Chip factories move 300 mm wafers between tools in shut pods, by overhead hoist and by hand.
We want a front opening wafer pod (FOUP) of our own to sell to them, at 20,000 a year.

1. Hold 26 wafers (0.775 mm thick, 128 g each) at 10 mm pitch, the first 44 ±0.5 mm above the load port's datum. Touch them only at the rim. Leave 250 mm clear between supports for the robot's blade (SEMI E1.9).
2. With the door shut, no wafer may rattle or slide.
3. Stand without play on the port's three round-ended pins, 12 mm across: two 115 mm to either side and 80 mm forward, one on the centreline 120 mm back. Find them from 5 mm off. The port then clamps the pod with 100 N (SEMI E57).
4. The door is 365 x 307 mm (SEMI E62). Two T keys, 129 mm either side of its middle, work it with a quarter turn and at most 1.7 N m. Two 9 mm pins and vacuum cups locate and hold it. Staff must see from outside whether it is latched.
5. Keep room air out. Pressure differences of up to 10 mbar must even out through filters.
6. The hoist takes a 142 mm square flange (SEMI E47.1) and needs 13 mm of free height under its rim, from 58 mm off its centrelines outward. The flange, and either hand grip alone, must carry 170 N.
7. Fit stocker bays that clear 430 mm wide, 360 mm deep and 350 mm high.
8. Weigh no more than 5 kg empty.
9. Work at 15 to 40 °C. Survive washing in deionised water at 70 °C with the door off, and drain. Seals and filters must be replaceable.
10. Drain charge from the wafers to the port's pins.
11. We assemble in a clean room and buy from toolmakers, plastics and rubber moulders, machine shops, sheet metal shops and catalogue suppliers.

## Design

## What the port, hoist and robot leave open

The standards fix the pins, the door's face, the wafer heights and the hoist flange. What is left is how to hold the wafers, how to latch and seal the door, and how to keep the shelves true to the pins.

Load cases:
- **Lift:** 26 x 0.128 = 3.3 kg of wafers and 5.4 kg of pod weigh 86 N. The 170 N asked for is about twice that.
- **Door:** wafer springs give 26 x 3 = 78 N and the seal about 35 N (an estimate). A pressure of 10 mbar on 0.353 x 0.295 m adds 104 N. Together that is 217 N, or about 55 N on each of four latches.

## Choices weighed

| Choice | Alternative | Why it loses |
|---|---|---|
| Separate left and right wafer racks | Shelves moulded in the shell | The core leaves through the door opening, along the shelves. Draft of 0.6° on both faces over 150 mm takes 3.1 mm, more than the whole 3 mm shelf |
| A pair of spring fingers for each wafer | One stiff comb | The wafer standing furthest forward takes the force and its neighbours stay loose |
| Swinging claws | Straight bolts | A bolt needs a wedge, rubbing under load, to pull the door in. The claw's nose moves about 6 mm toward its bearing wall as it swings |
| Thin bending lips | Solid rubber strip | 6 MPa rubber, 5.2 mm wide and squeezed 1.6 of 6.1 mm, pushes with 8 N/mm: about 10 kN round the door |
| Screwed-on hoist flange | Flange moulded on the shell | The roof's tool pulls upward, and the room for the jaws under the rim is an undercut |

## Twenty-six wafers, loose for the robot and tight for the hoist

The shelf tips stand 264 mm apart. With the door off, a wafer lies by its rim on sloping pads, 1 mm clear of the back stops. The closing door pushes it 3.6 mm back. Ramps on the back stops lift it about 2 mm off the shelves into V grooves.

Each wafer has two PEEK fingers, about 25 mm long and 0.92 mm thick, that bend 4 mm. A pair gives 2 x 3 x 3600 x 0.55 x 4 / 25³ = 3 N. Strain is 1.5 x 0.92 x 4 / 25² = 0.9%. There are 27 pairs, one more than the wafers, placed evenly about the door's middle, so the door works either way up.

## Carrying the height from pins to shelves

Three radial 90° V grooves sit on the pins with six contacts and no play. Their mouths are 27 mm wide, so a 12 mm pin enters from 7 mm off. They are separate pieces of conductive PEEK, because steel pins rub there and charge leaves there. Collars with crush ribs locate them on the shell's floor bosses.

Pairs of floor ribs join these bosses to the places where the port clamps. One fin of each rack lies on a rail in the shell, which sets its height. The shelves are moulded 0.2 mm high, to settle to their height under load.

## A quarter turn that latches four corners

Each key turns a 68 mm cam. Two slots in it, half a turn apart, draw an upper and a lower bar inward by 7 mm. Each bar swings a claw through 41° out of its pocket in the frame. Latched, the claw reaches 3.7 mm into the pocket, or 3 mm with the door 0.7 mm off centre.

The last 15° of each slot keeps one radius, so a load on the bar points at the cam's centre and cannot turn it. A leaf spring drops into a notch at both ends of the turn. The slots drive both ways, so no return spring is needed.

The cover is clear and the cams are tan on a black casing, so their position shows. The holes for the port's pins are blind, so the cups round them hold their vacuum.

## Sealing and breathing

The gasket has two lips that lean outward and bend on a flat seat in the frame. With the door pushed home they bend 1.6 mm. Four breathers in the floor, each with a 15.5 mm vent, pass air through PTFE filters.

## Lifting

Four screws, each 16 mm deep in a roof boss, hold the hoist flange. Roof ribs spread the pull. Under the rim, 15 mm is free.

The roof falls toward the back and the sides, so wash water would stand in six closed cells between its ribs until the pod is tipped. Ten gaps, about 4.4 mm wide and near the cells' low corners, let it run off. They cut the ribs to their full height, because the roof's tool pulls upward. An 8 mm hole drains the flange's centring cone, and a slot beside each screw drains its well. Each hand grip leaves about 23 mm for fingers in front of the shell.

## Pieces, materials and processes

At 20,000 a year every shaped piece pays for its own mould.

| Piece (count) | Material | Process | What it asks of the shape |
|---|---|---|---|
| Shell (1) | PC ESD | Injection moulding | Inside tapers toward the back; slides for roof, floor and sides |
| Racks (2) | PC ESD | Injection moulding, left and right tools | Drawn sideways; shelves taper to their tips |
| Top flange (1), door casing (1) | PC ESD | Injection moulding | Cored bosses, ribs in place of thick walls |
| Base (1), handles (2), door cover (1) | Clear PC | Injection moulding | Thin drafted ribs |
| Coupling grooves (3), key sockets (2), claws (4) | PEEK ESD | Injection moulding | Even walls |
| Cams (2), latch bars (4), detents (2), retainer (1) | PEEK | Injection moulding | Smooth slots, slender springs |
| Gasket (1), breather ports (4) | FKM rubber | Compression moulding | Parting line off the sealing faces |

**Bought:** 46 stainless tapping screws, two M5 PEEK screws for the racks and four filter discs. The holes for outside screws are blind toward the wafers.

## Order of assembly

1. Slide the racks into the shell and screw them fast.
2. Fit the coupling grooves, filters and ports, then the base, the handles and the top flange.
3. Lay the casing open side up. Put in detents, cams with their sockets, bars and claws, and close it with the cover.
4. Snap on the retainer and press in the gasket.
5. Push the door in with the cams at open, and latch it.

## Verdicts

1. **Wafers:** pitch 10 mm, rim contact and 264 mm between tips (250 asked) are met. The first shelf is moulded at 44.2 mm and should settle by 0.1 to 0.45 mm; its height under load is to be tested.
2. **No rattle:** each wafer has its own springs; to be tested by shaking.
3. **Pins:** no play, and lead-in from 5 mm, are met. The 100 N clamp draws the floor down somewhat; to be tested.
4. **Door:** size (365 x 307 mm), quarter turn, pin and cup faces and visible latches are met. Key torque is estimated at 0.8 N m, of 1.7 allowed; to be tested.
5. **Air:** to be tested. The weak spot is the middle of the top and bottom edges. There the latches' give and the door's bow may leave only 0.8 of the 1.6 mm of lip bend. Before release this has to be worked out against the seat's flatness; if it is too little, the casing's beams between the claws must be stiffer. How fast the filters even out 10 mbar must be worked out too. The breathers have no check valves, so this pod is not built for nitrogen purging.
6. **Lifting:** 15 mm under the rim (13 asked), met. The flange sees about 11 MPa at 170 N and the grip's web about 14 MPa, both low beside PC's yield at about 60 MPa; the whole load paths are to be tested. A flat 3.5 mm roof with no ribs at all would see about 3 x 170 / (2π x 3.5²) x 2.6 = 17 MPa, where 2.6 allows for its outline and the spread of the four screws. So its strength in a single lift doesn't hang on the ribs, but the drain gaps in them are notches and cost stiffness: the stress there under repeated lifts, and how much further the hoist draws the roof up, have still to be worked out.
7. **Size:** 424 x 333 mm, and 345 mm above the datum, for bays of 430 x 360 x 350 mm; met.
8. **Mass:** missed, at 5.4 kg. Walls of 3 to 3.5 mm and a ribbed roof and floor are there for stiffness, but 0.4 kg must come off before release. How far the walls of shell, base and handles can be thinned has to be worked out, against the sag of the shelves and the strength of the grips. The model doesn't have this cut yet. A full pod weighs 8.7 kg.
9. **Washing:** the base's cells and the cover have drains, and gasket, retainer and filters come off. The hoist flange's centring cone and its four screw wells empty onto the roof, and the gaps in the roof ribs let the water off. Draining is met there, but for a film of up to 0.6 mm that can stay beside the flange's four legs. Drying and life at 70 °C are to be tested. Work at 15 to 40 °C isn't shown: from 20 to 40 °C the top shelf rises by about 294 x 0.00007 x 20 = 0.4 mm, and what that leaves the robot's blade has to be worked out.
10. **Charge:** the path runs through conductive racks, shell and grooves; its resistance is to be tested.
11. **Volume and suppliers:** 20,000 a year in 2,000 hours is a shell every 6 minutes, and a 3.5 mm PC wall is moulded in one or two; met with moulded and catalogue parts.

design.py (build123d, millimetres) builds the pieces and their assembly, and ends with product, the parts list, where each made piece names the folder of its shop programs. Its other words: bodies: what moves as one, the first standing still; joins: how the copies of a body hold; joints: a tree, each at 0 in the pose drawn; after: joints that move first; holds_by: the pair that keeps a setting, or hand, or load; stops: copies that meet at the end of a range; followers: pushed along until they touch; order: each copy with the way it comes from, and how far; show: about six seconds of the product at work; comes_out: pulls right out; prop: only held or worked on; pushed: stays until it is moved on; bends: pressed aside as the other moves; carries: the load of its use; yearly: how many are made in a year; spec: the ratings, loads, sizes and flows of such a product. Part 1 of 2:

FILE: design.py
"""300 mm front opening wafer pod (FOUP) with 26 slots. The wafers' axis is z, the door faces -y."""
from functools import cache
from math import atan2, degrees, radians, sqrt, tan

from build123d import *


# FOUP base (SEMI E57)
DATUM = -1  # the pins' feet lie just under the rails
PINS, APEX = [(-115, -80), (115, -80), (0, 120)], DATUM + 14.5
# FOUP door (SEMI E62)
FACE_Y, MID = -166, DATUM + 166.5
DOOR_W, DOOR_H, DOOR_R = 365, 307, 13
KEY_X, KEY_L, KEY_W = 129, 14, 5.3  # the slot for the port's T key
REGISTER, REGISTER_D, REGISTER_DEPTH, PAD_D = (70, 105), 9.3, 11.5, 52
REGISTER_FLOOR, REGISTER_LEAD, KEY_LEAD = 2, 1.5, 0.7
# Wafer slots 300 (SEMI E1.9)
WAFER_D, WAFER_T, SLOTS, PITCH, WAFER_1 = 300, 0.775, 26, 10, DATUM + 44
SETTLE = 0.2  # the shelves stand so much high, and settle onto the standard's height once the pod is on its pins
WAFER_ZS = [WAFER_1 + SETTLE + k * PITCH for k in range(SLOTS)]
SHELF_T, LOT = 3, 12  # a shelf at its pads, and the wafers on board
PUSH_BACK = 3.6  # the shut door moves a wafer so far back, and 2.1 up off its shelves into V grooves at both ends

# Mouldings and screws
WALL, RIB, DRAFT, LONG_DRAFT, PLAY = 3, 2.2, 1, 0.6, 0.2
SCREW_D, SCREW_L, PILOT_D, CLEAR_D, BOSS_D, SINK_D = 4.8, 13, 4.1, 5.3, 12, 11
COVER_SCREW_D, COVER_SCREW_L, COVER_PILOT_D, COVER_CLEAR_D, COVER_HEAD_D = 6, 16, 5.1, 6.5, 14

# Shell: door frame
FRAME_W, FRAME_H, FRAME_R, RIM = 390, 329, 24, 12
DOOR_GAP, SEAT_Y, BAND_Z, SEAM_Z = 1.5, -138.5, (53, 303), 155
RIM_WALL, MOUTH_LEAD = 3.5, 1  # a groove round its top, bottom and corners cores out the rim
RAMPS, RAMP_ANGLE = [(70, DOOR_H / 2 + DOOR_GAP + 1.1), (DOOR_W / 2 + DOOR_GAP + 1.1, 100)], 3.4
POCKET_W, POCKET_L = 10, 9  # latch pockets
# Shell: body
BODY_Z = WAFER_1 - SHELF_T / 2 + (SLOTS - 1) * PITCH / 2
MOUTH_X, CREASE, BACK, BACK_R, EDGE_R = 178.5, (174, -83), (171, 167), 110, 11
SHELL_WALL, ROOF, CROWN_R = 3.5, 148.5, 1600
RIB_Z, RIB_FOOT, RIB_END, TRAY_X, TRAY_Z = 321, 299, (171, 301), 100, 326
CROSS_RIBS = [((0, -112), (150, -112)), ((0, -85), (175, -85)), ((56, -36), (175, -53)), ((56, -7), (175, -23)), ((TRAY_X, 22), (175, 11))]
TRAY_Y, MOUNT = (24, 105, 132), 56  # the rear deck is ribbed, not solid
# Underside
HOLD_SCREWS = [(34, -100), (34, -8)]  # beside the hold-down pockets
SEAT_Z, BASE_SCREWS = 7.5, [(s * x, y) for s in (-1, 1) for x, y in (*HOLD_SCREWS, (150, -15), (110, 95))]
FLOOR_RIB_Z, COLLAR_Z = (3.5, 30), 9.5
PORTS, PORT_D, PORT_TOP = [(s * x, y) for x, y in ((157, -90), (90, 125)) for s in (-1, 1)], 24, 22
SPIGOT_D, SPIGOT_Z, VENT_D, FILTER_T, NOSE_D = 19.5, 12, 15.5, 0.5, 20
BEAD_H, PORT_SQUEEZE = 1.5, 0.4
GROOVE_L, GROOVE_IN, EAR = 50, 10, 23
BASE_X, BASE_Y, BASE_H, BASE_RIB_H, HORN_X = 201, (-160, -133, 95, 160), 21, 15, 183
HOLD_DOWN_H, HOLD_DOWNS = 12, [(0, 0, 40, 44), (0, -100, 40, 28)]  # centre and front hold-down pockets
CELL_YS = range(-125, 100, 27)
BASE_DRAINS = [(x, y + 13.5) for x in (180.5, 193) for y in CELL_YS[:-1]] + [(180.5, 100), (191, 95), (100, 50), (100, 0), (160, 82)]

# Racks
SLOT_X, TIP_X, RACK_Y, RACK_H, RACK_T, PAD_Y = 151.5, 132, (-70, 146), 130.5, 2.4, 50
TAIL_X, LUG_Z, FOOT_L, FOOT_GAP, RAIL_T, RAIL_Z = 99, 90, 20, 0.6, 1.8, -20
RAIL_DRAFT, FIN_REACH = 0.52, 12  # a rail's slope, and how far from its root a fin meets the rail
RACK_SCREW_X, RACK_SCREW_D, RACK_PITCH, RACK_SCREW_L, RACK_THREAD_L = 90, 5, 0.8, 14, 12.5
STOP_R, TEETH_Y = 153, 97
TOOTH = [(151, 0), (152.75, 2.5), (151, 7), (147, 8), (147, 9)]  # radius, and height over a shelf: ramp, V groove, tooth

# Top flange (SEMI E47.1): more than 58 from the axis, the hoist's jaws have 15 under it
FLANGE_W, FLANGE_Z, FLANGE_T, FLANGE_LEG, FLANGE_SCREW, NOTCH = 142, 344, 8, 14, 38, 28
FLANGE_SCREW_L = 19
CONE_D, CONE_DEPTH = 68, 18

# Handles: y and z of the pod, and heights off the plate's inner face
HANDLE_X = 186
HANDLE_PLATE = [(-133, BASE_H), (88, BASE_H), (88, 74), (64, 80), (64, 124), (80, 136), (80, 160), (50, 168), (42, 118),
                (-8, 116), (-84, 139), (-96, 150), (-96, 203), (-133, 203)]
HANDLE_SCREWS = [*((-108, 49 + 48 * k) for k in range(4)), (48, 53), (48, 97)]
HANDLE_HOLES = [(-68, 54), (-68, 96), (-31, 54), (-31, 106), (21, 54)]
GRIP_AT, GRIP_SLOPE, GRIP_L, GRIP_W, GRIP_LIFT, GRIP_H = (-104, 182), -13, 170, 32, 11, 26

# Door: z is 0 on its face and runs toward the load port
FLOOR_Z, BACK_Z, PANEL_Z, SINK_Z, CUP_Z = -21, -24, -8, -4.1, -6.7
PANEL_W, PANEL_H, PANEL_FLAT, COVER_IN = 176, 290, 84, WALL + 0.4
CASING_RIBS = [(62, 88, 112, 112), (66, -64, 116, -86), (66, 0, 92, 0), (82, -71, 82, -136), (100, 53, 100, 80)]
RING_D, RING_Z, DOWELS = 4.6, -5.8, [(-143, 137), (143, 137)]
COVER_SCREWS = [(s * x, t * y) for s in (-1, 1) for t in (-1, 1) for x, y in ((161, 131), (161, 42), (114, 126))]
INNER_SCREWS = [(s * 104, t * 45) for s in (-1, 1) for t in (-1, 1)]
DRAINS = [(-47, 39, 34, 10, -40), (52, 40, 26, 7, 33), (0, 28, 17, 7, 90), (0, -12, 17, 7, 90), (0, -62, 30, 9, 90),
          (0, -100, 25, 7, 90), (-38, -23, 28, 6, 33), (42, -17, 22, 6, -33)]  # x, y, length, width, angle
EDGE_DRAINS = [(s * 31, t * 135, 40, 3, 0) for s in (-1, 1) for t in (-1, 1)]
GASKET_IN, GASKET_W, GASKET_FOOT, GASKET_SINK, LAND_H, LIP_LEAN, SQUEEZE = 5.8, 5.2, 1.5, 1, 2.5, 3, 1.6
LAND_W, LIP_XS = 1.5, (1.2, -1.5)
POST_X, POST_Y, POST_D, POST_BEAD, JAW_L, JAW_T, JAW_GRIP = 34, 120, 7, 0.25, 28, 1.6, 0.15
FINGER_T, FINGER_W, PAD_X, PAD_FLANK, PRELOAD = 1, 8.6, 25, 40, 4
RETAINER_H, RETAINER_T, RETAINER_IN, SPINE_W, SPINE_H = 279, 2, 28.5, 3, 4
PAD_Z = FACE_Y + sqrt((WAFER_D / 2) ** 2 - PAD_X ** 2) - PUSH_BACK - PRELOAD - PANEL_Z + WALL  # where a free pad would touch its wafer
FINGER_LINE = [(0, FINGER_T - SPINE_H), (SPINE_W, FINGER_T - SPINE_H), (PAD_X, PAD_Z + 2), (PAD_X + 2, PAD_Z + 2)]

# Latches, in the door's coordinates about a key
CAM_D, CAM_Z, HUB_D, HUB_Z, BORE_D, JOURNAL_Z = 68, -12, 28, -WALL - PLAY, 20, -14
SOCKET_H, SOCKET_POCKETS = HUB_Z - PLAY - JOURNAL_Z, [Pos(s * 6.2, 0) for s in (-1, 1)]
LUG_X, LUG_REACH = (8, 20), 40
THROW, STROKE, DWELL, FOLLOWER_D = 24, 7, 15, 5
BAR_Z, BAR_W, BAR_END, BAR_STEP, GUIDES = -7, 10, 106, 52, (70, 92)
HEAD_W, HEAD_GUIDE = 13, (21, 39)  # the cover guides a bar's head beside its pin
PIVOT_Y, PIVOT_Z, CRANK, AXLE_D, CLAW_W, CLAW_REACH, CHEEK_X = 147, -7.5, 8, 4, 4, 11.5, 6.5
SWING = degrees(atan2(STROKE, CRANK))
TAKE_UP = 0.06  # the bar's pins stand toward their loaded flanks, so that play costs the gasket little squeeze
LEAF_X, LEAF_L, LEAF_T, LEAF_H = -15.4, 66, 1.3, CAM_Z - FLOOR_Z - 2 * PLAY
LEAF_LINE, DETENT_R, DETENT_FLANK = [(0, -LEAF_L / 2), (0, -3), (4.2, 0), (0, 3), (0, LEAF_L / 2)], 11.4, 38
BAR_LINE = [(0, BAR_Z), (BAR_END, BAR_Z), (PIVOT_Y - 15, PIVOT_Z - CRANK), (PIVOT_Y + 5, PIVOT_Z - CRANK)]

# Places
DOOR = Location(Plane(origin=(0, FACE_Y, MID), x_dir=(1, 0, 0), z_dir=(0, -1, 0)))
KEYS = [Pos(x, 0) for x in (-KEY_X, KEY_X)]
LATCHES = [key * Rot(0, 0, turn) for key in KEYS for turn in (0, 180)]
REGISTERS = [(Pos(s * REGISTER[0], s * REGISTER[1]) * Rot(0, 0, degrees(atan2(*REGISTER[::-1]))), length) for s, length in ((1, 0), (-1, 4))]
GROOVES = [Pos(x, y) * Rot(0, 0, degrees(atan2(y, x))) * Pos(-GROOVE_IN, 0) for x, y in PINS]
EARS = [tuple((groove * Pos(0, s * EAR)).position)[:2] for groove in GROOVES for s in (-1, 1)]
FLANGE_SCREWS = [(s * FLANGE_SCREW, t * FLANGE_SCREW) for s in (-1, 1) for t in (-1, 1)]
GRIP = Pos(*GRIP_AT) * Rot(0, 0, GRIP_SLOPE)
CLAW = Pos(0, PIVOT_Y, PIVOT_Z) * Rot(0, 90, 0)
SIDES = {s: Location(Plane(origin=(s * HANDLE_X, 0, 0), x_dir=(0, s, 0), z_dir=(s, 0, 0))) for s in (-1, 1)}
DOWN, REARWARD = Rot(180, 0, 0), Rot(-90, 0, 0)
FOOT, HEAD = [(Align.CENTER, Align.CENTER, end) for end in (Align.MIN, Align.MAX)]


def slope(angle):
    return tan(radians(angle))


def post(d, height, taper=DRAFT):
    """A round boss or core pin, d across at its foot."""
    return Solid.make_cone(d / 2, d / 2 - height * slope(taper), height)


def block(width, length, radius, height, taper=DRAFT):
    """A drafted block with round corners, width by length at its foot."""
    with BuildPart() as part:
        with BuildSketch():
            RectangleRounded(width, length, radius) if radius else Rectangle(width, length)
        extrude(amount=height)
        draft(part.faces().sort_by(Axis.Z)[1:-1], Plane.XY, taper)
    return part.part


def rib(start, end, height, thick=RIB):
    """A drafted rib from start to end."""
    run = Vector(end) - Vector(start)
    return Pos(Vector(start) + run / 2) * Rot(0, 0, degrees(atan2(run.Y, run.X))) * block(run.length + thick, thick, 0, height)


def door_outline(inset):
    return DOOR_W - 2 * inset, DOOR_H - 2 * inset, DOOR_R - inset


def side_x(y):
    """The inside of the shell's side wall."""
    x_end, y_end = BACK if y > CREASE[1] else (MOUTH_X, SEAT_Y)
    return CREASE[0] - SHELL_WALL + (x_end - CREASE[0]) * (y - CREASE[1]) / (y_end - CREASE[1])


def ceiling(x, y):
    """The inside of roof and floor, from the body's middle."""
    return ROOF - SHELL_WALL - x * x / (2 * CROWN_R) - (y - SEAT_Y) * slope(LONG_DRAFT)


def hull(inset):
    """The shell's body, or what lies inset within it."""
    front = SEAT_Y + (1 if inset == 0 else 0)
    with BuildPart() as half:
        with BuildSketch() as plan:
            side = [(MOUTH_X - inset, front), (CREASE[0] - inset, CREASE[1]), (BACK[0] - inset, BACK[1] - inset)]
            Polygon(*side, *[(-x, y) for x, y in side[::-1]], align=None)
            fillet(plan.vertices().group_by(Axis.Y)[-1], BACK_R - inset)
            fillet(plan.vertices().group_by(Axis.Y)[1], 40 + inset)
        extrude(amount=ROOF + 1)
        for y in (FACE_Y, BACK[1] + 5):  # a crowned roof that falls toward the back
            x, lift = FRAME_W / 2, SHELL_WALL - inset
            with BuildSketch(Plane.XZ.offset(-y)):
                with BuildLine():
                    crown = Spline(*[(s * x, ceiling(s * x, y) + lift) for s in (-1, 0, 1)])
                    Polyline(crown @ 1, (x, -1), (-x, -1), crown @ 0)
                make_face()
        loft(ruled=True, mode=Mode.INTERSECT)
        fillet([edge for edge in half.faces().sort_by(Axis.Z)[-1].edges() if edge.center().Y > front + 1], EDGE_R - inset)
        mirror(about=Plane.XY)
    return Pos(0, 0, BODY_Z) * half.part


def roof_ribs():
    """The ribs that spread the hoist's pull over the roof."""
    with BuildPart() as ribs:
        with Locations((0, 0, RIB_FOOT)):
            add([rib(start, end, RIB_Z - RIB_FOOT + 1, WALL) for start, end in CROSS_RIBS])
        with BuildSketch(Plane.XZ) as crown:
            Polygon((-5, RIB_FOOT), (RIB_END[0] - 2, RIB_FOOT), RIB_END, (RIB_END[0] - 11, RIB_Z), (-5, RIB_Z), align=None)
            fillet(crown.vertices().group_by(Axis.Y)[-1].sort_by(Axis.X)[-1], 18)
        extrude(amount=BACK[1], both=True, mode=Mode.INTERSECT)
        with Locations((0, 0, RIB_FOOT)):
            front, rear, end = TRAY_Y
            add([rib(a, b, z - RIB_FOOT, WALL) for a, b, z in (
                ((TRAY_X, front), (TRAY_X, end), TRAY_Z), ((MOUNT, front), (TRAY_X, front), RIB_Z - 0.5), ((0, rear), (TRAY_X, rear), TRAY_Z - 3),
                ((0, (rear + end) / 2), (TRAY_X, (rear + end) / 2), TRAY_Z - 4), ((0, end - 1), (TRAY_X, end - 1), TRAY_Z - 5),
                ((MOUNT, -MOUNT), (MOUNT, MOUNT), TRAY_Z), ((0, -MOUNT), (MOUNT, -MOUNT), TRAY_Z), ((0, MOUNT), (MOUNT, MOUNT), TRAY_Z),
                ((MOUNT, MOUNT), (MOUNT, rear), RIB_Z), ((0, -112), (0, -MOUNT), RIB_Z - 0.5), ((TRAY_X - 8, end + 8), (TRAY_X - 8, end + 17), TRAY_Z - 7))])
            for y in (-FLANGE_SCREW, FLANGE_SCREW):  # stepped feet beside the flange's legs
                add([rib((MOUNT, y - 5), (MOUNT, y + 5), 32, WALL + 0.4), rib((FLANGE_SCREW + 5, y), (MOUNT - 1, y), 29, WALL)])
            add([Pos(x, y) * block(4, 4, 0, 30, -DRAFT) for x, y in (  # gaps drain the closed cells near their low corners
                (MOUNT - 6, MOUNT), (MOUNT, rear - 6), (TRAY_X, rear - 6), (TRAY_X, (rear + end) / 2 - 6), (TRAY_X, end - 7))], mode=Mode.SUBTRACT)
        split(bisect_by=Plane.YZ)
        mirror(about=Plane.YZ)
    return ribs.part


def floor_ribs(gap=0):
    """A pair of ribs runs through the bosses of each coupling groove to the hold-downs, so that the floor is a stiff datum."""
    low, high = FLOOR_RIB_Z
    # Start, boss and end of the ribs on either side of a front groove
    inner, outer = [[tuple((GROOVES[1] * Pos(along, s * EAR)).position)[:2] for along in (start, 0, 72)] for s, start in ((-1, -86), (1, -118))]
    runs = [((EAR, SEAT_Y + WALL), (EAR, 154)), inner[::2], outer[:2], (outer[1], (160, outer[1][1])), (inner[1], (inner[1][0], SEAT_Y + WALL)),
            ((-EAR, inner[0][1]), inner[0]), ((-EAR, 26), (EAR, 26)), *[((EAR, y), (x, y)) for x, y in HOLD_SCREWS]]
    with BuildPart() as ribs:
        with Locations(Pos(0, 0, high) * Rot(0, 180, 0)):
            add([rib(a, b, high - low + gap, WALL + 0.3 + 2 * gap) for a, b in runs])
        mirror(about=Plane.YZ)
        add([Pos(x, y) * post(SINK_D + 8 - 2 * gap, COLLAR_Z + 0.5) for x, y in EARS + BASE_SCREWS], mode=Mode.SUBTRACT)
    return ribs.part


def rail():
    """A rib that guides a rack, with a pointed nose."""
    return block(RAIL_T, 10, 0, 200, -RAIL_DRAFT) + DOWN * block(RAIL_T, 10, 0, 2.4, 14)


def wafer_room():
    """All that the core leaves hollow: the door's recess and the room behind it."""
    depth = SEAT_Y - FACE_Y
    with BuildPart() as room:
        add(hull(SHELL_WALL))
        with Locations(DOOR * DOWN):
            add([block(*door_outline(-DOOR_GAP), depth), block(*door_outline(-DOOR_GAP - MOUTH_LEAD), 2 * MOUTH_LEAD, 30)])
            for (x, y), size in zip(RAMPS, ((10, 2), (2, 10))):
                with Locations((0, 0, 2)), GridLocations(2 * x, 2 * y, 2, 2):
                    add(block(*size, 0, depth - 2, -RAMP_ANGLE), mode=Mode.SUBTRACT)
        for s in (-1, 1):
            with Locations(Pos(s * RACK_SCREW_X, RACK_Y[1], BODY_Z) * REARWARD):  # a blind M5 boss for each rack
                add(post(2 * RACK_SCREW_D + 1, 17, -LONG_DRAFT), mode=Mode.SUBTRACT)
                Cylinder(RACK_SCREW_D / 2, RACK_THREAD_L, align=FOOT)
            with Locations(Pos(s * side_x(RACK_Y[0]), RACK_Y[0], BODY_Z + RAIL_Z) * REARWARD * Rot(0, 0, 90)):  # carries a rack and sets its height
                add(rail(), mode=Mode.SUBTRACT)
            for t in (-1, 1):
                with Locations(Pos(s * TAIL_X, RACK_Y[1], BODY_Z + t * LUG_Z) * REARWARD):  # open, flared forks for the racks' tails
                    add(Pos(0, 0, -7) * block(8, WALL, 0, 22, -LONG_DRAFT) - DOWN * block(RACK_T + PLAY, 2 * WALL, 0, 8, -10), mode=Mode.SUBTRACT)
                x = SLOT_X - RAIL_T / 2 - 2 * PLAY
                with Locations(Pos(s * x, RACK_Y[0], BODY_Z + t * ceiling(x, RACK_Y[0])) * REARWARD):  # rails keep their feet by the wall
                    add(rail(), mode=Mode.SUBTRACT)
    return room.part


def band_slits():
    """Slits core the frame's side bands from behind."""
    low, high = BAND_Z[0] - 1, BAND_Z[1] - WALL
    return [Pos(s * (DOOR_W / 2 + DOOR_GAP + WALL + 1.8), SEAT_Y + WALL + 1, (low + high) / 2) * Rot(90, 0, 0)
            * block(4.2, high - low, 0, SEAT_Y - FACE_Y + WALL + 1 - RIM_WALL, LONG_DRAFT) for s in (-1, 1)]


@cache
def make_shell():
    sleeve = door_outline(-DOOR_GAP - WALL)
    rim, flange = (FRAME_W, FRAME_H, FRAME_R), (FRAME_W - 2, FRAME_H, FRAME_R)
    with BuildPart() as shell:
        # Door frame: rim, sleeve and the gasket's seat
        for y, size in ((FACE_Y, rim), (FACE_Y + RIM_WALL, rim), (FACE_Y + RIM_WALL + 0.3, sleeve), (FACE_Y + RIM - RIM_WALL - 0.3, sleeve),
                        (FACE_Y + RIM - RIM_WALL, rim), (FACE_Y + RIM - 0.5, rim), (FACE_Y + RIM, sleeve), (SEAT_Y - 0.5, sleeve),
                        (SEAT_Y, flange), (SEAT_Y + WALL, flange), (SEAT_Y + WALL + 1, (330, 269, 5))):
            with BuildSketch(Plane.XZ.offset(-y)), Locations((0, MID)):
                RectangleRounded(*size)
        loft(ruled=True)
        fillet(shell.edges().group_by(Axis.Y)[0], 2.5)
        band_y, band_z, band_h = (FACE_Y + RIM + SEAT_Y) / 2, sum(BAND_Z) / 2, BAND_Z[1] - BAND_Z[0]
        for s in (-1, 1):
            with Locations(Pos(s * DOOR_W / 2, band_y, band_z) * Rot(0, s * 90, 0)):
                add(block(band_h, 19, 0, (flange[0] - DOOR_W) / 2))
            with Locations(Pos(s * DOOR_W / 2, FACE_Y + RIM / 2, band_z) * Rot(0, s * 90, 0)):
                add(block(band_h, RIM - 5, 0, (FRAME_W - DOOR_W) / 2))
            with Locations((s * (FRAME_W / 2 - 1), FACE_Y + 16, SEAM_Z)):
                Box(2.6, 26, 1)
        add(band_slits(), mode=Mode.SUBTRACT)
        # Body, with blind bosses for flange, handles, base and grooves
        add([hull(0), roof_ribs(), floor_ribs()])
        roof_z = FLANGE_Z - FLANGE_LEG
        seats = [(Pos(x, y, roof_z) * DOWN, roof_z - BODY_Z - ceiling(x, y)) for x, y in FLANGE_SCREWS]  # each with its way to the inside
        seats += [(Pos(s * HANDLE_X, y, z) * Rot(0, -s * 90, 0), HANDLE_X - side_x(y)) for s in (-1, 1) for y, z in HANDLE_SCREWS]
        seats += [(Pos(x, y, SEAT_Z), BODY_Z - ceiling(x, y) - SEAT_Z) for x, y in BASE_SCREWS + EARS]
        add([at * post(BOSS_D, way - 1, -LONG_DRAFT) for at, way in seats])
        add([Pos(x, y, SPIGOT_Z) * post(SPIGOT_D, 18, -LONG_DRAFT) for x, y in PORTS])
        add([at * post(PILOT_D, way - 2.2, LONG_DRAFT) for at, way in seats], mode=Mode.SUBTRACT)
        add(wafer_room(), mode=Mode.SUBTRACT)
        add([Pos(x, y, SPIGOT_Z) * post(VENT_D, 22, LONG_DRAFT) for x, y in PORTS], mode=Mode.SUBTRACT)
        with Locations(*[DOOR * at * Pos(0, DOOR_H / 2, -RIM - POCKET_L / 2) * REARWARD for at in LATCHES]):
            add(block(POCKET_W, POCKET_L, 0, 6, -LONG_DRAFT), mode=Mode.SUBTRACT)
    return shell.part


def rack_line(offset):
    """The rack's wall in plan, offset from its slot side; the slanted part carries the wafers' back stop."""
    stop = (STOP_R + offset) * sqrt(2)
    side, tail = SLOT_X + offset, TAIL_X - RACK_T / 2 + offset
    return [(side, RACK_Y[0]), (side, stop - side), (tail, stop - tail), (tail, RACK_Y[1])]


@cache
def make_rack_right():
    """Shelves, and a back stop that stays 1 clear of a wafer on its way in and out."""
    root, outward = rack_line(1), Rot(0, 90, 0)
    with BuildPart() as shelf:
        add(Pos(TIP_X, 10) * outward * block(1.5, 156, 0, 22, -0.8))
        rim = sqrt((WAFER_D / 2) ** 2 - (PAD_Y - 2) ** 2) - TIP_X
        with Locations(*[Pos(TIP_X, y) * outward for y in (-PAD_Y, PAD_Y)]):  # the wafer's rim lies on these pads
            add(block(SHELF_T - 2 * rim * slope(LONG_DRAFT), 4, 0, 22, -LONG_DRAFT))
        with BuildSketch():
            Polygon((TIP_X, -PAD_Y - 5), (TIP_X + 12, RACK_Y[0] + 3), *root[:2], (TIP_X, sum(root[1]) - TIP_X), align=None)
        extrude(amount=SHELF_T, both=True, mode=Mode.INTERSECT)
    with BuildPart() as fins:  # three bear on the shell's side wall; the middle one lies all along its rail, and a short one runs under it
        on_rail = Pos(0, RACK_Y[0], RAIL_Z + (RAIL_T + RIB) / 2 - FIN_REACH * slope(LONG_DRAFT)) * Rot(RAIL_DRAFT, 0, 0) * Pos(0, -RACK_Y[0])
        add([at * Pos(SLOT_X + 1, -10) * outward * block(RIB, 116, 0, 20, taper)
             for at, taper in ((Pos(0, 0, -110), DRAFT), (on_rail, LONG_DRAFT), (Pos(0, 0, 110), DRAFT))])
        add(Pos(SLOT_X + 1, RACK_Y[0] + FOOT_L / 2 + 1, RAIL_Z - (RAIL_T + RIB) / 2 - PLAY) * outward * block(RIB, FOOT_L - 2, 0, 20, LONG_DRAFT))
        with BuildSketch():
            Polygon((SLOT_X, -70), *[(side_x(y) - PLAY, y) for y in (-70, 50)], (SLOT_X, 50), align=None)
        extrude(amount=RACK_H, both=True, mode=Mode.INTERSECT)
    with BuildPart() as teeth:
        with BuildSketch(Plane.XZ.rotated((0, 0, 45))):
            line = [(r, z + h - BODY_Z) for z in WAFER_ZS for r, h in TOOTH]
            low, high = -RACK_H, line[-1][1] + 1
            Polygon((STOP_R + RACK_T, low), (STOP_R + RACK_T, high), (STOP_R, high), *line[::-1], (STOP_R, low), align=None)
        extrude(amount=30, both=True)
        with BuildSketch():
            tail = rack_line(0)[-1][0]
            Polygon((tail, TEETH_Y + 1), (TIP_X, TEETH_Y), (tail, RACK_Y[1]), align=None)
        extrude(amount=ROOF, both=True, mode=Mode.INTERSECT)
    with BuildPart() as rack:
        with BuildSketch():
            Polygon(*rack_line(RACK_T), *rack_line(0)[::-1], align=None)
        extrude(amount=RACK_H, both=True)
        with Locations((SLOT_X + RACK_T / 2, RACK_Y[0] + FOOT_L / 2)):
            Box(RACK_T, FOOT_L, 2 * ceiling(SLOT_X + RACK_T, RACK_Y[0] + FOOT_L) - 2 * FOOT_GAP)
        with Locations(*[(0, 0, z - SHELF_T / 2 - BODY_Z) for z in WAFER_ZS]):
            add(shelf.part)
        add([fins.part, teeth.part])
        with BuildSketch(Plane.XZ.offset(-RACK_Y[1])), Locations((RACK_SCREW_X, 0)):  # a forked ear for the screw
            Rectangle(2 * (TAIL_X - RACK_SCREW_X), 16)
            with Locations((-10, 0)):
                SlotCenterToCenter(20, CLEAR_D, mode=Mode.SUBTRACT)
        extrude(amount=WALL)
    return rack.part


@cache
def make_rack_left():
    return make_rack_right().mirror(Plane.YZ)


@cache
def make_top_flange():
    edge = FLANGE_W / 2
    notches = [Pos(s * NOTCH, -edge) for s in (-1, 1)] + [Pos(-NOTCH, edge)] + [Pos(s * edge, NOTCH) * Rot(0, 0, 90) for s in (-1, 1)]
    with BuildPart() as flange:
        with Locations(Pos(0, 0, -1) * DOWN):
            add(block(FLANGE_W, FLANGE_W, 6, FLANGE_T - 1))
            with Locations((0, 0, WALL - 0.5)):
                add(block(FLANGE_W - 2 * WALL, FLANGE_W - 2 * WALL, 3, FLANGE_T, -DRAFT), mode=Mode.SUBTRACT)
        with Locations((0, 0, -1)):
            add(block(FLANGE_W - 14, FLANGE_W - 14, 4, 1))
        with BuildSketch():
            RectangleRounded(108, 108, 5)
            RectangleRounded(104, 104, 3, mode=Mode.SUBTRACT)
        extrude(amount=-0.8, mode=Mode.SUBTRACT)
        with Locations(Pos(0, 0, -2) * DOWN):
            for turn in range(0, 360, 90):
                add([Rot(0, 0, turn) * rib((-edge + 2.5, FLANGE_SCREW + 6), (edge - 2.5, FLANGE_SCREW + 6), FLANGE_T - 2.5),
                     Rot(0, 0, turn) * rib((-FLANGE_SCREW, FLANGE_SCREW + 6), (FLANGE_SCREW, FLANGE_SCREW + 6), FLANGE_LEG - 3),
                     Rot(0, 0, turn) * rib((25, 0), (edge - 2.5, 0), FLANGE_T - 2.5)])
            with Locations(*FLANGE_SCREWS):
                add(post(SINK_D + 7, FLANGE_LEG - 2))
        r = CONE_D / 2
        with BuildSketch(Plane.XZ):  # the hoist's centring cone
            Polygon((0, -1), (0, -CONE_DEPTH - WALL), (r - CONE_DEPTH + WALL, -CONE_DEPTH - WALL), (r + 5, -1), align=None)
        revolve()
        with BuildSketch(Plane.XZ):
            Polygon((0, 0), (0, -CONE_DEPTH), (r - CONE_DEPTH + 2, -CONE_DEPTH), (r, -2), (r + 2, -2), (r + 2.2, 0), align=None)
        revolve(mode=Mode.SUBTRACT)
        with Locations(*[Pos(x, y) * DOWN for x, y in FLANGE_SCREWS]):
            add(post(SINK_D + 2, FLANGE_LEG - WALL), mode=Mode.SUBTRACT)
            Cylinder(CLEAR_D / 2, 2 * FLANGE_LEG, mode=Mode.SUBTRACT)
        with Locations(*[Pos(x, y, -FLANGE_LEG - 0.5) * Rot(0, 0, degrees(atan2(-y, -x))) * Pos(8, 0) for x, y in FLANGE_SCREWS]):
            Box(5, 4, WALL + 2.5, align=FOOT, mode=Mode.SUBTRACT)  # drains a screw's well past the shell's boss
        Cylinder(4, 2 * (CONE_DEPTH + WALL + 1), mode=Mode.SUBTRACT)  # drains the cone
        with GridLocations(102, 32, 2, 2):
            Cylinder(3.5, 8, mode=Mode.SUBTRACT)
        with GridLocations(102, 102, 2, 2):
            Cylinder(3, 3, mode=Mode.SUBTRACT)
        with Locations(*[at * Pos(0, 0, -FLANGE_T) for at in notches]):  # orientation notches
            add(block(11, 12, 2, FLANGE_T + 1), mode=Mode.SUBTRACT)
    return flange.part


@cache
def make_base():
    horn, front, corner, rear = BASE_Y
    half = [(HORN_X, front), (HORN_X, horn), (BASE_X, horn), (BASE_X, corner), (BASE_X - 70, rear)]
    with BuildPart() as base:
        with BuildSketch() as outline:
            Polygon(*half, *[(-x, y) for x, y in half[::-1]], align=None)
            fillet(outline.vertices().filter_by(lambda v: abs(v.X) > HORN_X or v.Y > 0), 5)
        extrude(amount=BASE_H, taper=DRAFT)
        with BuildSketch(Plane.XY.offset(WALL)):
            add(offset(outline.sketch, -WALL, kind=Kind.INTERSECTION, mode=Mode.PRIVATE))
        extrude(amount=BASE_H, taper=-DRAFT, mode=Mode.SUBTRACT)
        with Locations((0, 0, 1)):
            for s in (-1, 1):
                add([rib((s * 174, y), (s * (BASE_X - 2.5), y), BASE_H - 1.5) for y in CELL_YS])
                add([rib((s * HANDLE_X + s, front + 2.5), (s * HANDLE_X + s, corner + 8), BASE_H - 1), rib((s * 174, front + 2.5), (s * 174, corner + 20), BASE_H - 2),
                     rib((s * 66, -8), (s * 66, rear - 2.5), BASE_RIB_H - 2)])
                add([rib((s * x, y), (s * 174, y), BASE_RIB_H - 2) for x, y in ((104, -36), (EAR + 5, 30), (EAR + 5, 70))])
        add(floor_ribs(FLOOR_RIB_Z[0] - WALL), mode=Mode.SUBTRACT)
        with Locations((0, 0, BASE_RIB_H)):  # room for the shell's floor and for the door frame
            add(block(2 * MOUTH_X, 2 * FLANGE_Z, 0, BASE_H, -DRAFT), mode=Mode.SUBTRACT)
        with Locations(DOOR * DOWN):
            add(block(FRAME_W + 2, FRAME_H + 2, FRAME_R + 1, front - FACE_Y - 1, 0.1), mode=Mode.SUBTRACT)
        for x, y, width, length in HOLD_DOWNS:
            with Locations((x, y)):
                add(block(width, length, 6, HOLD_DOWN_H))
                add(block(width - 2 * WALL, length - 2 * WALL, 3, HOLD_DOWN_H - WALL), mode=Mode.SUBTRACT)
                Box(*((14, length - 14) if length > width else (width - 10, 12)), 2 * HOLD_DOWN_H, mode=Mode.SUBTRACT)  # a slot for the clamp's T head
        with Locations(*BASE_SCREWS):
            add(post(SINK_D + 6, SEAT_Z))
            add(post(SINK_D, SEAT_Z - WALL), mode=Mode.SUBTRACT)
            Cylinder(CLEAR_D / 2, 2 * SEAT_Z, mode=Mode.SUBTRACT)
        with BuildSketch():
            with Locations(*GROOVES):  # windows for the coupling grooves
                RectangleRounded(GROOVE_L + 8, 2 * APEX + 10, 1)
                SlotCenterToCenter(2 * EAR, SINK_D + 6, rotation=90)
            with Locations(*PORTS):
                Circle(NOSE_D / 2 + PLAY)
            with Locations(*[(s * x, y) for s in (-1, 1) for x, y in ((42, 145), (52, 128), (193, -3.5))]):  # info pads and fork pins
                Circle(4)
            with Locations(*[(s * x, y) for s in (-1, 1) for x, y in BASE_DRAINS]):
                Circle(2)
        extrude(amount=WALL, mode=Mode.SUBTRACT)
    return base.part


@cache
def make_coupling_groove():
    """A 90 degree V for one pin of the load port."""
    foot = APEX + WALL + 1
    with BuildPart() as groove:
        add(block(GROOVE_L + 5.9, 2 * foot, 0, APEX + 2.5))
        with BuildSketch(Plane.YZ):
            Polygon((-foot - 1, -1), (foot + 1, -1), (0, foot), align=None)
        extrude(amount=GROOVE_L, both=True, mode=Mode.INTERSECT)
        with BuildSketch():
            RectangleRounded(GROOVE_L + 7, 2 * foot + 1, 1)
            SlotCenterToCenter(2 * EAR, SINK_D + 5, rotation=90)
        extrude(amount=WALL)
        with Locations((0, -EAR), (0, EAR)):
            add(post(SINK_D + 4.9, COLLAR_Z))
            add(post(SINK_D, SEAT_Z - WALL), mode=Mode.SUBTRACT)
            Cylinder(CLEAR_D / 2, 2 * SEAT_Z, mode=Mode.SUBTRACT)
        with BuildSketch(Plane.XY.offset(SEAT_Z)):  # collars with crush ribs locate it on the shell's bosses: four ribs centre it, two align it
            for y, count in ((-EAR, 4), (EAR, 2)):
                with Locations((0, y)):
                    Circle(BOSS_D / 2 + PLAY)
                    with PolarLocations(BOSS_D / 2 + 0.6, count):
                        Circle(0.6, mode=Mode.SUBTRACT)
        extrude(amount=COLLAR_Z - SEAT_Z, mode=Mode.SUBTRACT)
        with BuildPart(mode=Mode.SUBTRACT):
            add(block(GROOVE_L, 2 * foot, 0, foot))
            with BuildSketch(Plane.YZ):
                Polygon((-APEX - 1, -1), (APEX + 1, -1), (0, APEX), align=None)
            extrude(amount=GROOVE_L, both=True, mode=Mode.INTERSECT)
    return groove.part


@cache
def make_port():
    """A breather's grommet: it is stretched over the floor's spigot, and its bead presses the filter against it."""
    bore, vent, crest = SPIGOT_D / 2 - PORT_SQUEEZE, VENT_D / 2, SPIGOT_Z - FILTER_T + PORT_SQUEEZE
    bead = [(vent + 1.6, crest - BEAD_H), (vent + 1.2, crest), (vent + 0.3, crest), (vent, crest - BEAD_H)]
    with BuildPart() as port:
        with BuildSketch(Plane.XZ):
            Polygon((vent + 1.5, 0.5), (NOSE_D / 2, 0.5), (NOSE_D / 2, WALL), (PORT_D / 2 - 1, WALL), (PORT_D / 2, WALL + 3), (PORT_D / 2 + 0.3, PORT_TOP),
                    (bore + 0.1, PORT_TOP), (bore, crest - BEAD_H), *bead, (vent, 2), align=None)
        revolve()
    return port.part


def bow(lift):
    """The grip's arch along its length, at this height over the plate."""
    return [(-GRIP_L, -1), (-GRIP_L, lift - GRIP_LIFT), (9, lift - GRIP_LIFT), (22, lift), (GRIP_L - 36, lift),
            (GRIP_L - 9, lift - GRIP_LIFT), (2 * GRIP_L, lift - GRIP_LIFT), (2 * GRIP_L, -1)]


@cache
def make_handle_right():
    with BuildPart() as grip:  # a cage of fins on an arched web
        add([rib((2, y), (GRIP_L - 2, y), GRIP_H + 1, 2.4) for y in (-14, -7, 0, 7, 14)])
        add([rib((x, -14), (x, 14), GRIP_H + 1, 2.4) for x in (22, 59, 97, GRIP_L - 36)])
        with BuildSketch(Plane.XZ) as side:
            Polygon((0, 0), (GRIP_L, 0), (GRIP_L, 5), (GRIP_L - 26, GRIP_H), (16, GRIP_H), (0, 5), align=None)
            fillet(side.vertices().group_by(Axis.Y)[-1], 16)
        extrude(amount=GRIP_W, both=True, mode=Mode.INTERSECT)
        with BuildSketch(Plane.YZ):
            RectangleRounded(GRIP_W + 4, 2 * GRIP_H, 14)
        extrude(amount=GRIP_L, mode=Mode.INTERSECT)
        with BuildSketch(Plane.XZ):
            Polygon(*bow(GRIP_LIFT + WALL)[::-1], align=None)
            Rectangle(GRIP_L, GRIP_H, align=Align.MIN, mode=Mode.INTERSECT)
        extrude(amount=GRIP_W / 2, both=True)
        with BuildSketch(Plane.XZ):
            Polygon(*bow(GRIP_LIFT)[::-1], align=None)
        extrude(amount=GRIP_W, both=True, mode=Mode.SUBTRACT)
    with BuildPart() as handle:
        with BuildSketch() as plate:
            Polygon(*HANDLE_PLATE, align=None)
            fillet(plate.vertices(), 3)
            with Locations(GRIP * Pos(GRIP_L / 2, 0)):
                RectangleRounded(GRIP_L - 18, GRIP_W + 4, 4, mode=Mode.SUBTRACT)
            with Locations(*HANDLE_HOLES):
                Circle(5, mode=Mode.SUBTRACT)
        extrude(amount=WALL)
        add(GRIP * grip.part)
        low = BASE_H + 2
        with Locations((0, 0, 1)):
            add([rib(a, b, height) for a, b, height in (
                ((-130, low), (-130, 200), 6), ((-86, low), (-86, 136), 6), ((-52, low), (-52, 126), 11), ((-8, low), (-8, 113), 11),
                ((35, low), (35, 113), 8), ((61, low), (61, 126), 11), ((85, low), (85, 71), 12),  # uprights
                ((-130, 200), (-101, 200), 8), ((-130, 108), (-86, 108), 9), ((-86, 67), (85, 67), 14), ((-130, 38), (85, 38), 9),  # ledges
                ((-99, 160), (-99, 148), 7), ((-99, 148), (-86, 136), 7.5), ((-86, 136), (-8, 113), 7), ((-8, 113), (61, 113), 7.5),  # round the hand hole
                ((-86, 90), (-52, 67), 4), ((-52, 100), (-8, 67), 4), ((61, 77), (85, 71), 7), ((61, 126), (77, 138), 10), ((77, 138), (77, 157), 8))])
            add(rib((61, 53), (85, 53), GRIP_H - 3, RIB + 0.4))  # side flange for a fork
            with Locations(*HANDLE_SCREWS):
                add(post(SINK_D + 5, 6))
        with Locations(*HANDLE_SCREWS):
            Cylinder(CLEAR_D / 2, 2 * WALL, mode=Mode.SUBTRACT)
            with Locations((0, 0, WALL)):
                add(post(SINK_D, 5, -DRAFT), mode=Mode.SUBTRACT)
    return handle.part


@cache
def make_handle_left():
    return make_handle_right().mirror(Plane.YZ)


def panel(inset):
    """The casing's raised middle, which makes room for the wafers' front edge."""
    with BuildPart() as raised:
        for z, width, height in ((FLOOR_Z, PANEL_W, PANEL_H), (PANEL_Z, PANEL_FLAT, PANEL_H - 4)):
            with BuildSketch(Plane.XY.offset(z - inset)):
                Rectangle(width, height - 2 * inset)
        loft(ruled=True)
    return raised.part


def snap_post():
    """The retainer's jaw snaps behind the bead on its outer side."""
    r, catch = POST_D / 2, -WALL - RETAINER_T
    with BuildPart() as pin:
        Cylinder(r, 2.6 - catch, align=HEAD)
        chamfer(pin.edges().sort_by(Axis.Z)[0], 0.6)
        with BuildSketch(Plane.XZ.rotated((0, 0, -30))):
            Polygon((r - 0.5, catch + 0.5), (r + POST_BEAD, catch - POST_BEAD), (r + POST_BEAD, catch - 0.6), (r - 0.2, catch - 2), align=None)
        revolve(revolution_arc=60)
    return pin.part


@cache
def make_door_casing():
    with BuildPart() as casing:
        add(DOWN * block(*door_outline(0), -BACK_Z))
        chamfer(casing.edges().group_by(Axis.Z)[0], 0.9)
        add(DOWN * block(*door_outline(WALL), -FLOOR_Z), mode=Mode.SUBTRACT)
        add(panel(0))
        with Locations((0, 0, FLOOR_Z)):
            add([rib((s * a, b), (s * c, d), 8.5) for s in (-1, 1) for a, b, c, d in CASING_RIBS])
            add([rib((CHEEK_X - KEY_X, y), (KEY_X - CHEEK_X, y), -WALL - 2 * PLAY - FLOOR_Z, 2.8) for y in (2 - PANEL_H / 2, PANEL_H / 2 - 2)])  # beams from claw to claw
            height, root = RING_Z + 2 - FLOOR_Z, RING_D - 0.1 + 2 * (RING_Z - FLOOR_Z) * slope(LONG_DRAFT)  # a round and a flat dowel locate the cover
            add([Pos(DOWELS[0]) * post(root, height, LONG_DRAFT), Pos(DOWELS[1]) * (post(root, height, LONG_DRAFT) & block(2.2, 2 * root, 0, height, LONG_DRAFT))])
            for spots, d in ((COVER_SCREWS, COVER_SCREW_D), (INNER_SCREWS, SCREW_D)):
                add([Pos(x, y) * post(2 * d + 1, CUP_Z - FLOOR_Z) for x, y in spots])
            with Locations(*KEYS):  # the cam's journal and stops, and the detent's two sockets
                add(post(BORE_D + 0.05, JOURNAL_Z - FLOOR_Z, LONG_DRAFT) - post(BORE_D - 5, 8, -DRAFT))
                shut, opened, tip = -LUG_X[1] - 1, LUG_X[0] - 1, LUG_REACH - 1
                add([rib(a, b, CAM_Z + 2 - FLOOR_Z) for a, b in (((shut, 33), (shut, LUG_REACH)), ((36.5, opened), (LUG_REACH + 2, opened)))])
                add([rib(a, b, CAM_Z + 1.5 - FLOOR_Z) for a, b in (((shut - 1, tip), (shut - 8, tip)), ((tip, opened - 1), (tip, opened - 8)))])  # buttresses
                for s in (-1, 1):
                    add(Pos(LEAF_X, s * (LEAF_L / 2 - 0.5)) * block(5.5, 6, 1, 5) - Pos(LEAF_X, 0) * block(LEAF_T + PLAY, LEAF_L + 2 * PLAY, 0, 6, -DRAFT))
            with Locations(*LATCHES):
                add([rib((-10, y), (10, y), BAR_Z + WALL / 2 - FLOOR_Z, 2.4) for y in GUIDES])
                add([rib((s * CHEEK_X, PIVOT_Y - 9), (s * CHEEK_X, PIVOT_Y + 3), -WALL - PLAY - FLOOR_Z, 2.4) for s in (-1, 1)])
                add(rib((0, PIVOT_Y - 22), (0, PIVOT_Y - 11), PIVOT_Z - CRANK - WALL / 2 - PLAY - FLOOR_Z))  # the bar's eye slides on this
        with Locations(*LATCHES):
            with Locations((0, sum(GUIDES) / 2, BAR_Z - WALL / 2 - PLAY)):
                add(block(BAR_W + 2 * PLAY, 40, 0, 6, -DRAFT), mode=Mode.SUBTRACT)
            with Locations((0, PIVOT_Y - PLAY / 2, PIVOT_Z - AXLE_D / 2)):  # latched, the axle lies against this seat's floor and outer side
                add(block(2 * CHEEK_X + 6, AXLE_D + PLAY, 0, 8, -DRAFT), mode=Mode.SUBTRACT)
            with Locations((0, DOOR_H / 2 - 1, FLOOR_Z)):  # the claw's window
                add(block(CLAW_W + 0.6, 8, 0, -FLOOR_Z, -LONG_DRAFT), mode=Mode.SUBTRACT)
        for spots, d in ((COVER_SCREWS, COVER_PILOT_D), (INNER_SCREWS, PILOT_D)):
            add([Pos(x, y, CUP_Z) * DOWN * post(d, CUP_Z - FLOOR_Z, LONG_DRAFT) for x, y in spots], mode=Mode.SUBTRACT)
        # Inner face: a hollow for the wafers, posts for the retainer and the gasket's groove
        add(panel(WALL), mode=Mode.SUBTRACT)
        with Locations(*[Rot(0, 0, turn) * Pos(POST_X, y, PANEL_Z) for turn in (0, 180) for y in (-POST_Y, POST_Y)]):
            add(snap_post())
            add(DOWN * post(POST_D - 2.5, 6.2), mode=Mode.SUBTRACT)
        with BuildSketch(Plane.XY.offset(BACK_Z)):
            RectangleRounded(*door_outline(GASKET_IN - GASKET_W / 2 - LAND_W))
            RectangleRounded(*door_outline(GASKET_IN + GASKET_W / 2 + LAND_W), mode=Mode.SUBTRACT)
        extrude(amount=-LAND_H)
        with BuildSketch(Plane.XY.offset(BACK_Z + GASKET_SINK)):
            RectangleRounded(*door_outline(GASKET_IN - GASKET_W / 2))
            RectangleRounded(*door_outline(GASKET_IN + GASKET_W / 2), mode=Mode.SUBTRACT)
        extrude(amount=-LAND_H - GASKET_SINK, mode=Mode.SUBTRACT)
        chamfer(casing.edges().group_by(Axis.Z)[0], 0.4)
    return casing.part


def cover_slots(margin=0):
    """The slots for the port's keys, as far as their rear chamfers, and the drains."""
    slots = [(x, 0, KEY_L + PLAY / 2, KEY_W + PLAY / 2, 90, 0, WALL - KEY_LEAD) for x in (-KEY_X, KEY_X)]
    slots += [(*drain, drain[3] / 2 - 0.2, depth) for drains, depth in ((DRAINS, -RING_Z), (EDGE_DRAINS, WALL)) for drain in drains]
    return [Pos(x, y) * Rot(0, 0, angle) * DOWN * block(length + margin, width + margin, radius, depth)
            for x, y, length, width, angle, radius, depth in slots]


@cache
def make_door_cover():
    with BuildPart() as cover:
        add(DOWN * block(*door_outline(COVER_IN), WALL + 3))
        with Locations((0, 0, -WALL)):
            add(DOWN * block(*door_outline(COVER_IN + RIB), 4, -DRAFT), mode=Mode.SUBTRACT)
            with Locations(*[at * Pos(0, PIVOT_Y) * DOWN for at in LATCHES]):
                add(block(2 * CHEEK_X + 8, 12, 0, 4, -DRAFT), mode=Mode.SUBTRACT)
                with GridLocations(2 * CHEEK_X, 0, 2, 1):  # keepers over the claw's axle
                    add(block(2.4, AXLE_D - 0.6, 0, -WALL - PIVOT_Z - AXLE_D / 2 - PLAY))
            with Locations(*[at * Pos(0, y) * DOWN for at in LATCHES for y in GUIDES]):  # bridges over the bars
                add(block(30, 2.4, 0, -WALL - BAR_Z - WALL / 2 - PLAY))
            with Locations(*[at * Pos(0, sum(HEAD_GUIDE) / 2) * DOWN for at in LATCHES]), GridLocations(HEAD_W + RIB + PLAY, 0, 2, 1):
                add(block(RIB, HEAD_GUIDE[1] - HEAD_GUIDE[0], 0.8, -WALL - BAR_Z + WALL / 2))
        with BuildSketch(Plane.XY.offset(-WALL)):
            for x, y, length, width, angle in DRAINS:
                with Locations((x, y)):
                    SlotOverall(length + 3.5, width + 3.5, rotation=angle)
            with Locations((88, -110), (85, 135), *DOWELS):
                Circle(4)
                Circle(RING_D / 2, mode=Mode.SUBTRACT)
        extrude(amount=RING_Z + WALL)
        with BuildSketch(), Locations(*[at for at, _ in REGISTERS]):  # fine rings round the pads for the vacuum cups
            Circle(PAD_D / 2)
            Circle(PAD_D / 2 - 1.2, mode=Mode.SUBTRACT)
        extrude(amount=-0.25, mode=Mode.SUBTRACT)
        for spots, sink, hole in ((COVER_SCREWS, COVER_HEAD_D + 1.5, COVER_CLEAR_D), (INNER_SCREWS, SINK_D, CLEAR_D)):
            with Locations(*[Pos(x, y) * DOWN for x, y in spots]):
                add(post(sink + 4.5, -CUP_Z))
                add(post(sink, -SINK_Z), mode=Mode.SUBTRACT)
                Cylinder(hole / 2, -2 * CUP_Z, mode=Mode.SUBTRACT)
        for at, length in REGISTERS:  # a hole and a slot for the port's pins, both blind, so that its cups hold a vacuum
            bore, mouth = REGISTER_D + PLAY, REGISTER_D + PLAY + 2 * REGISTER_LEAD
            boss = block(bore + 5 + length, bore + 5, bore / 2 + 2.4, REGISTER_DEPTH + REGISTER_FLOOR)
            with Locations(at * DOWN):
                add(boss.chamfer(1.2, None, boss.edges().group_by(Axis.Z)[-1]))
                add(block(bore + length, bore, bore / 2 - 0.05, REGISTER_DEPTH, LONG_DRAFT), mode=Mode.SUBTRACT)
                add(block(mouth + length, mouth, mouth / 2 - 0.05, REGISTER_LEAD + 0.5, 45), mode=Mode.SUBTRACT)
        add(cover_slots(), mode=Mode.SUBTRACT)
        with Locations(*KEYS), Locations(DOWN, Pos(0, 0, -WALL)):  # chamfers lead the key in and out
            add(block(KEY_W + PLAY / 2 + 2 * KEY_LEAD, KEY_L + PLAY / 2 + 2 * KEY_LEAD, 0, KEY_LEAD + 0.2, 45), mode=Mode.SUBTRACT)
        add(Pos(0, WALL - DOOR_H / 2) * DOWN * block(18, 12, 2, -CUP_Z, -DRAFT), mode=Mode.SUBTRACT)
    return cover.part


@cache
def make_cam():
    hub_back = FLOOR_Z + PLAY
    with BuildLine() as track:  # a dwell that holds the latch shut, then an arc that runs inward
        dwell = CenterArc((0, 0), THROW, 90, DWELL)
        TangentArc(dwell @ 1, (STROKE - THROW, 0), tangent=dwell % 1)
    with BuildPart() as cam:
        with BuildSketch(Plane.XY.offset(CAM_Z)):
            Circle(CAM_D / 2)
            with Locations((-LUG_X[0], LUG_REACH)):  # the lug meets a stop at shut and at open
                RectangleRounded(LUG_X[1] - LUG_X[0], 20, 1, align=Align.MAX)
            with PolarLocations(0, 2):
                SlotArc(track.wire(), FOLLOWER_D + PLAY, mode=Mode.SUBTRACT)
        extrude(amount=WALL)
        add(Pos(0, 0, CAM_Z) * post(BORE_D + 4.5, HUB_Z - CAM_Z))
        with Locations(Pos(0, 0, CAM_Z) * DOWN):
            add(post(HUB_D + 0.1, CAM_Z - hub_back, LONG_DRAFT))
        with Locations((0, 0, hub_back)):
            add(post(BORE_D + 0.3, HUB_Z - hub_back, LONG_DRAFT), mode=Mode.SUBTRACT)
            add(Rot(0, 0, 45) * block(BORE_D + 3.6, 4.5, 0, CAM_Z + 2 - hub_back, LONG_DRAFT), mode=Mode.SUBTRACT)  # keyways
        with BuildSketch(Plane.XY.offset(hub_back)), PolarLocations(DETENT_R, 2, 180, 180):  # detent notches for shut and open
            Polygon((-0.1, 0), (3, -3 / slope(DETENT_FLANK)), (3, 3 / slope(DETENT_FLANK)), align=None)
        extrude(amount=CAM_Z - hub_back, taper=LONG_DRAFT, mode=Mode.SUBTRACT)
    return cam.part


@cache
def make_key_socket():
    """The cam's conductive centre: it takes the wear of the port's steel key."""
    with BuildPart() as socket:
        add(post(BORE_D - 0.05, SOCKET_H, LONG_DRAFT))
        add(Rot(0, 0, 45) * block(BORE_D + 3, 4.1, 0, CAM_Z + 2 - JOURNAL_Z - PLAY, LONG_DRAFT))
        add(block(KEY_W, KEY_L, 0, SOCKET_H, -LONG_DRAFT), mode=Mode.SUBTRACT)
        add(Pos(0, 0, SOCKET_H) * DOWN * block(KEY_W + 2 * KEY_LEAD, KEY_L + 2 * KEY_LEAD, 0, KEY_LEAD, 45), mode=Mode.SUBTRACT)
        with Locations(*SOCKET_POCKETS):
            add(block(3, 7.5, 1.3, SOCKET_H - 2), mode=Mode.SUBTRACT)
    return socket.part


@cache
def make_detent():
    """A leaf whose nose drops into the cam's notches, with 0.5 of preload."""
    with BuildPart() as leaf:
        with BuildSketch():
            with BuildLine():
                FilletPolyline(*LEAF_LINE, radius=0.9)
            trace(line_width=LEAF_T)
        extrude(amount=LEAF_H)
        tip = leaf.part.bounding_box().max.X
        with BuildSketch(Plane.XZ):  # a lead-in for the cam's skirt
            Polygon((tip - 0.8, LEAF_H), (tip + 0.2, LEAF_H - 2.5), (tip + 0.2, LEAF_H), align=None)
        extrude(amount=LEAF_L, both=True, mode=Mode.SUBTRACT)
    return leaf.part

@cache
def make_latch_bar():
    eye_w = CLAW_W + 5.4
    with BuildPart() as bar:
        with BuildSketch(Plane.XY.offset(FLOOR_Z)):
            with Locations((0, THROW - 4)):
                RectangleRounded(HEAD_W, BAR_STEP - THROW + 4, 3, align=(Align.CENTER, Align.MIN))
            for start, end, width in ((THROW, BAR_END, BAR_W), (BAR_END, PIVOT_Y - 9, 4), (PIVOT_Y - 10, PIVOT_Y + 1.7, eye_w)):
                with Locations((0, start)):
                    Rectangle(width, end - start, align=(Align.CENTER, Align.MIN))
            with Locations((0, PIVOT_Y)):  # the eye that the claw's fork passes through
                Rectangle(CLAW_W + 2 * PLAY, 13, mode=Mode.SUBTRACT)
        extrude(amount=-FLOOR_Z)
        with BuildSketch(Plane.YZ):
            Polygon(*[(y, z - WALL / 2) for y, z in BAR_LINE], *[(y, z + WALL / 2) for y, z in BAR_LINE[::-1]], align=None)
        extrude(amount=BAR_W, both=True, mode=Mode.INTERSECT)
        with Locations((0, PIVOT_Y + TAKE_UP, PIVOT_Z - CRANK)):
            Cylinder(WALL / 2 - 0.05, eye_w - 2, rotation=(0, 90, 0))
        add(Pos(0, THROW - TAKE_UP, BAR_Z) * DOWN * post(FOLLOWER_D + 0.05, BAR_Z - CAM_Z, LONG_DRAFT))
    return bar.part


@cache
def make_claw():
    """A bell crank: the bar's pin in its fork swings the nose up into the frame and against the pocket's front."""
    face = RIM + PIVOT_Z
    with BuildPart() as claw:
        with BuildSketch() as profile:
            Polygon((0, -3), (5, -4), (CRANK + 3.4, -4), (CRANK + 3.4, 3.6), (face + 3.8, 5.5), (face + 2.5, CLAW_REACH), (face, CLAW_REACH), (face, 6.5), (0, 3), align=None)
            fillet(profile.vertices().filter_by(lambda v: v.X > 0), 0.8)
            Circle(3)
            with Locations((CRANK + 3, 0)):
                SlotCenterToCenter(7, WALL + 0.1, mode=Mode.SUBTRACT)
        extrude(amount=CLAW_W / 2, both=True)
        with Locations(Location(), DOWN):
            add(post(AXLE_D + 0.1, CHEEK_X + 1.5, LONG_DRAFT))
            add(post(1.5, CHEEK_X + 1.5, -LONG_DRAFT), mode=Mode.SUBTRACT)
    return claw.part
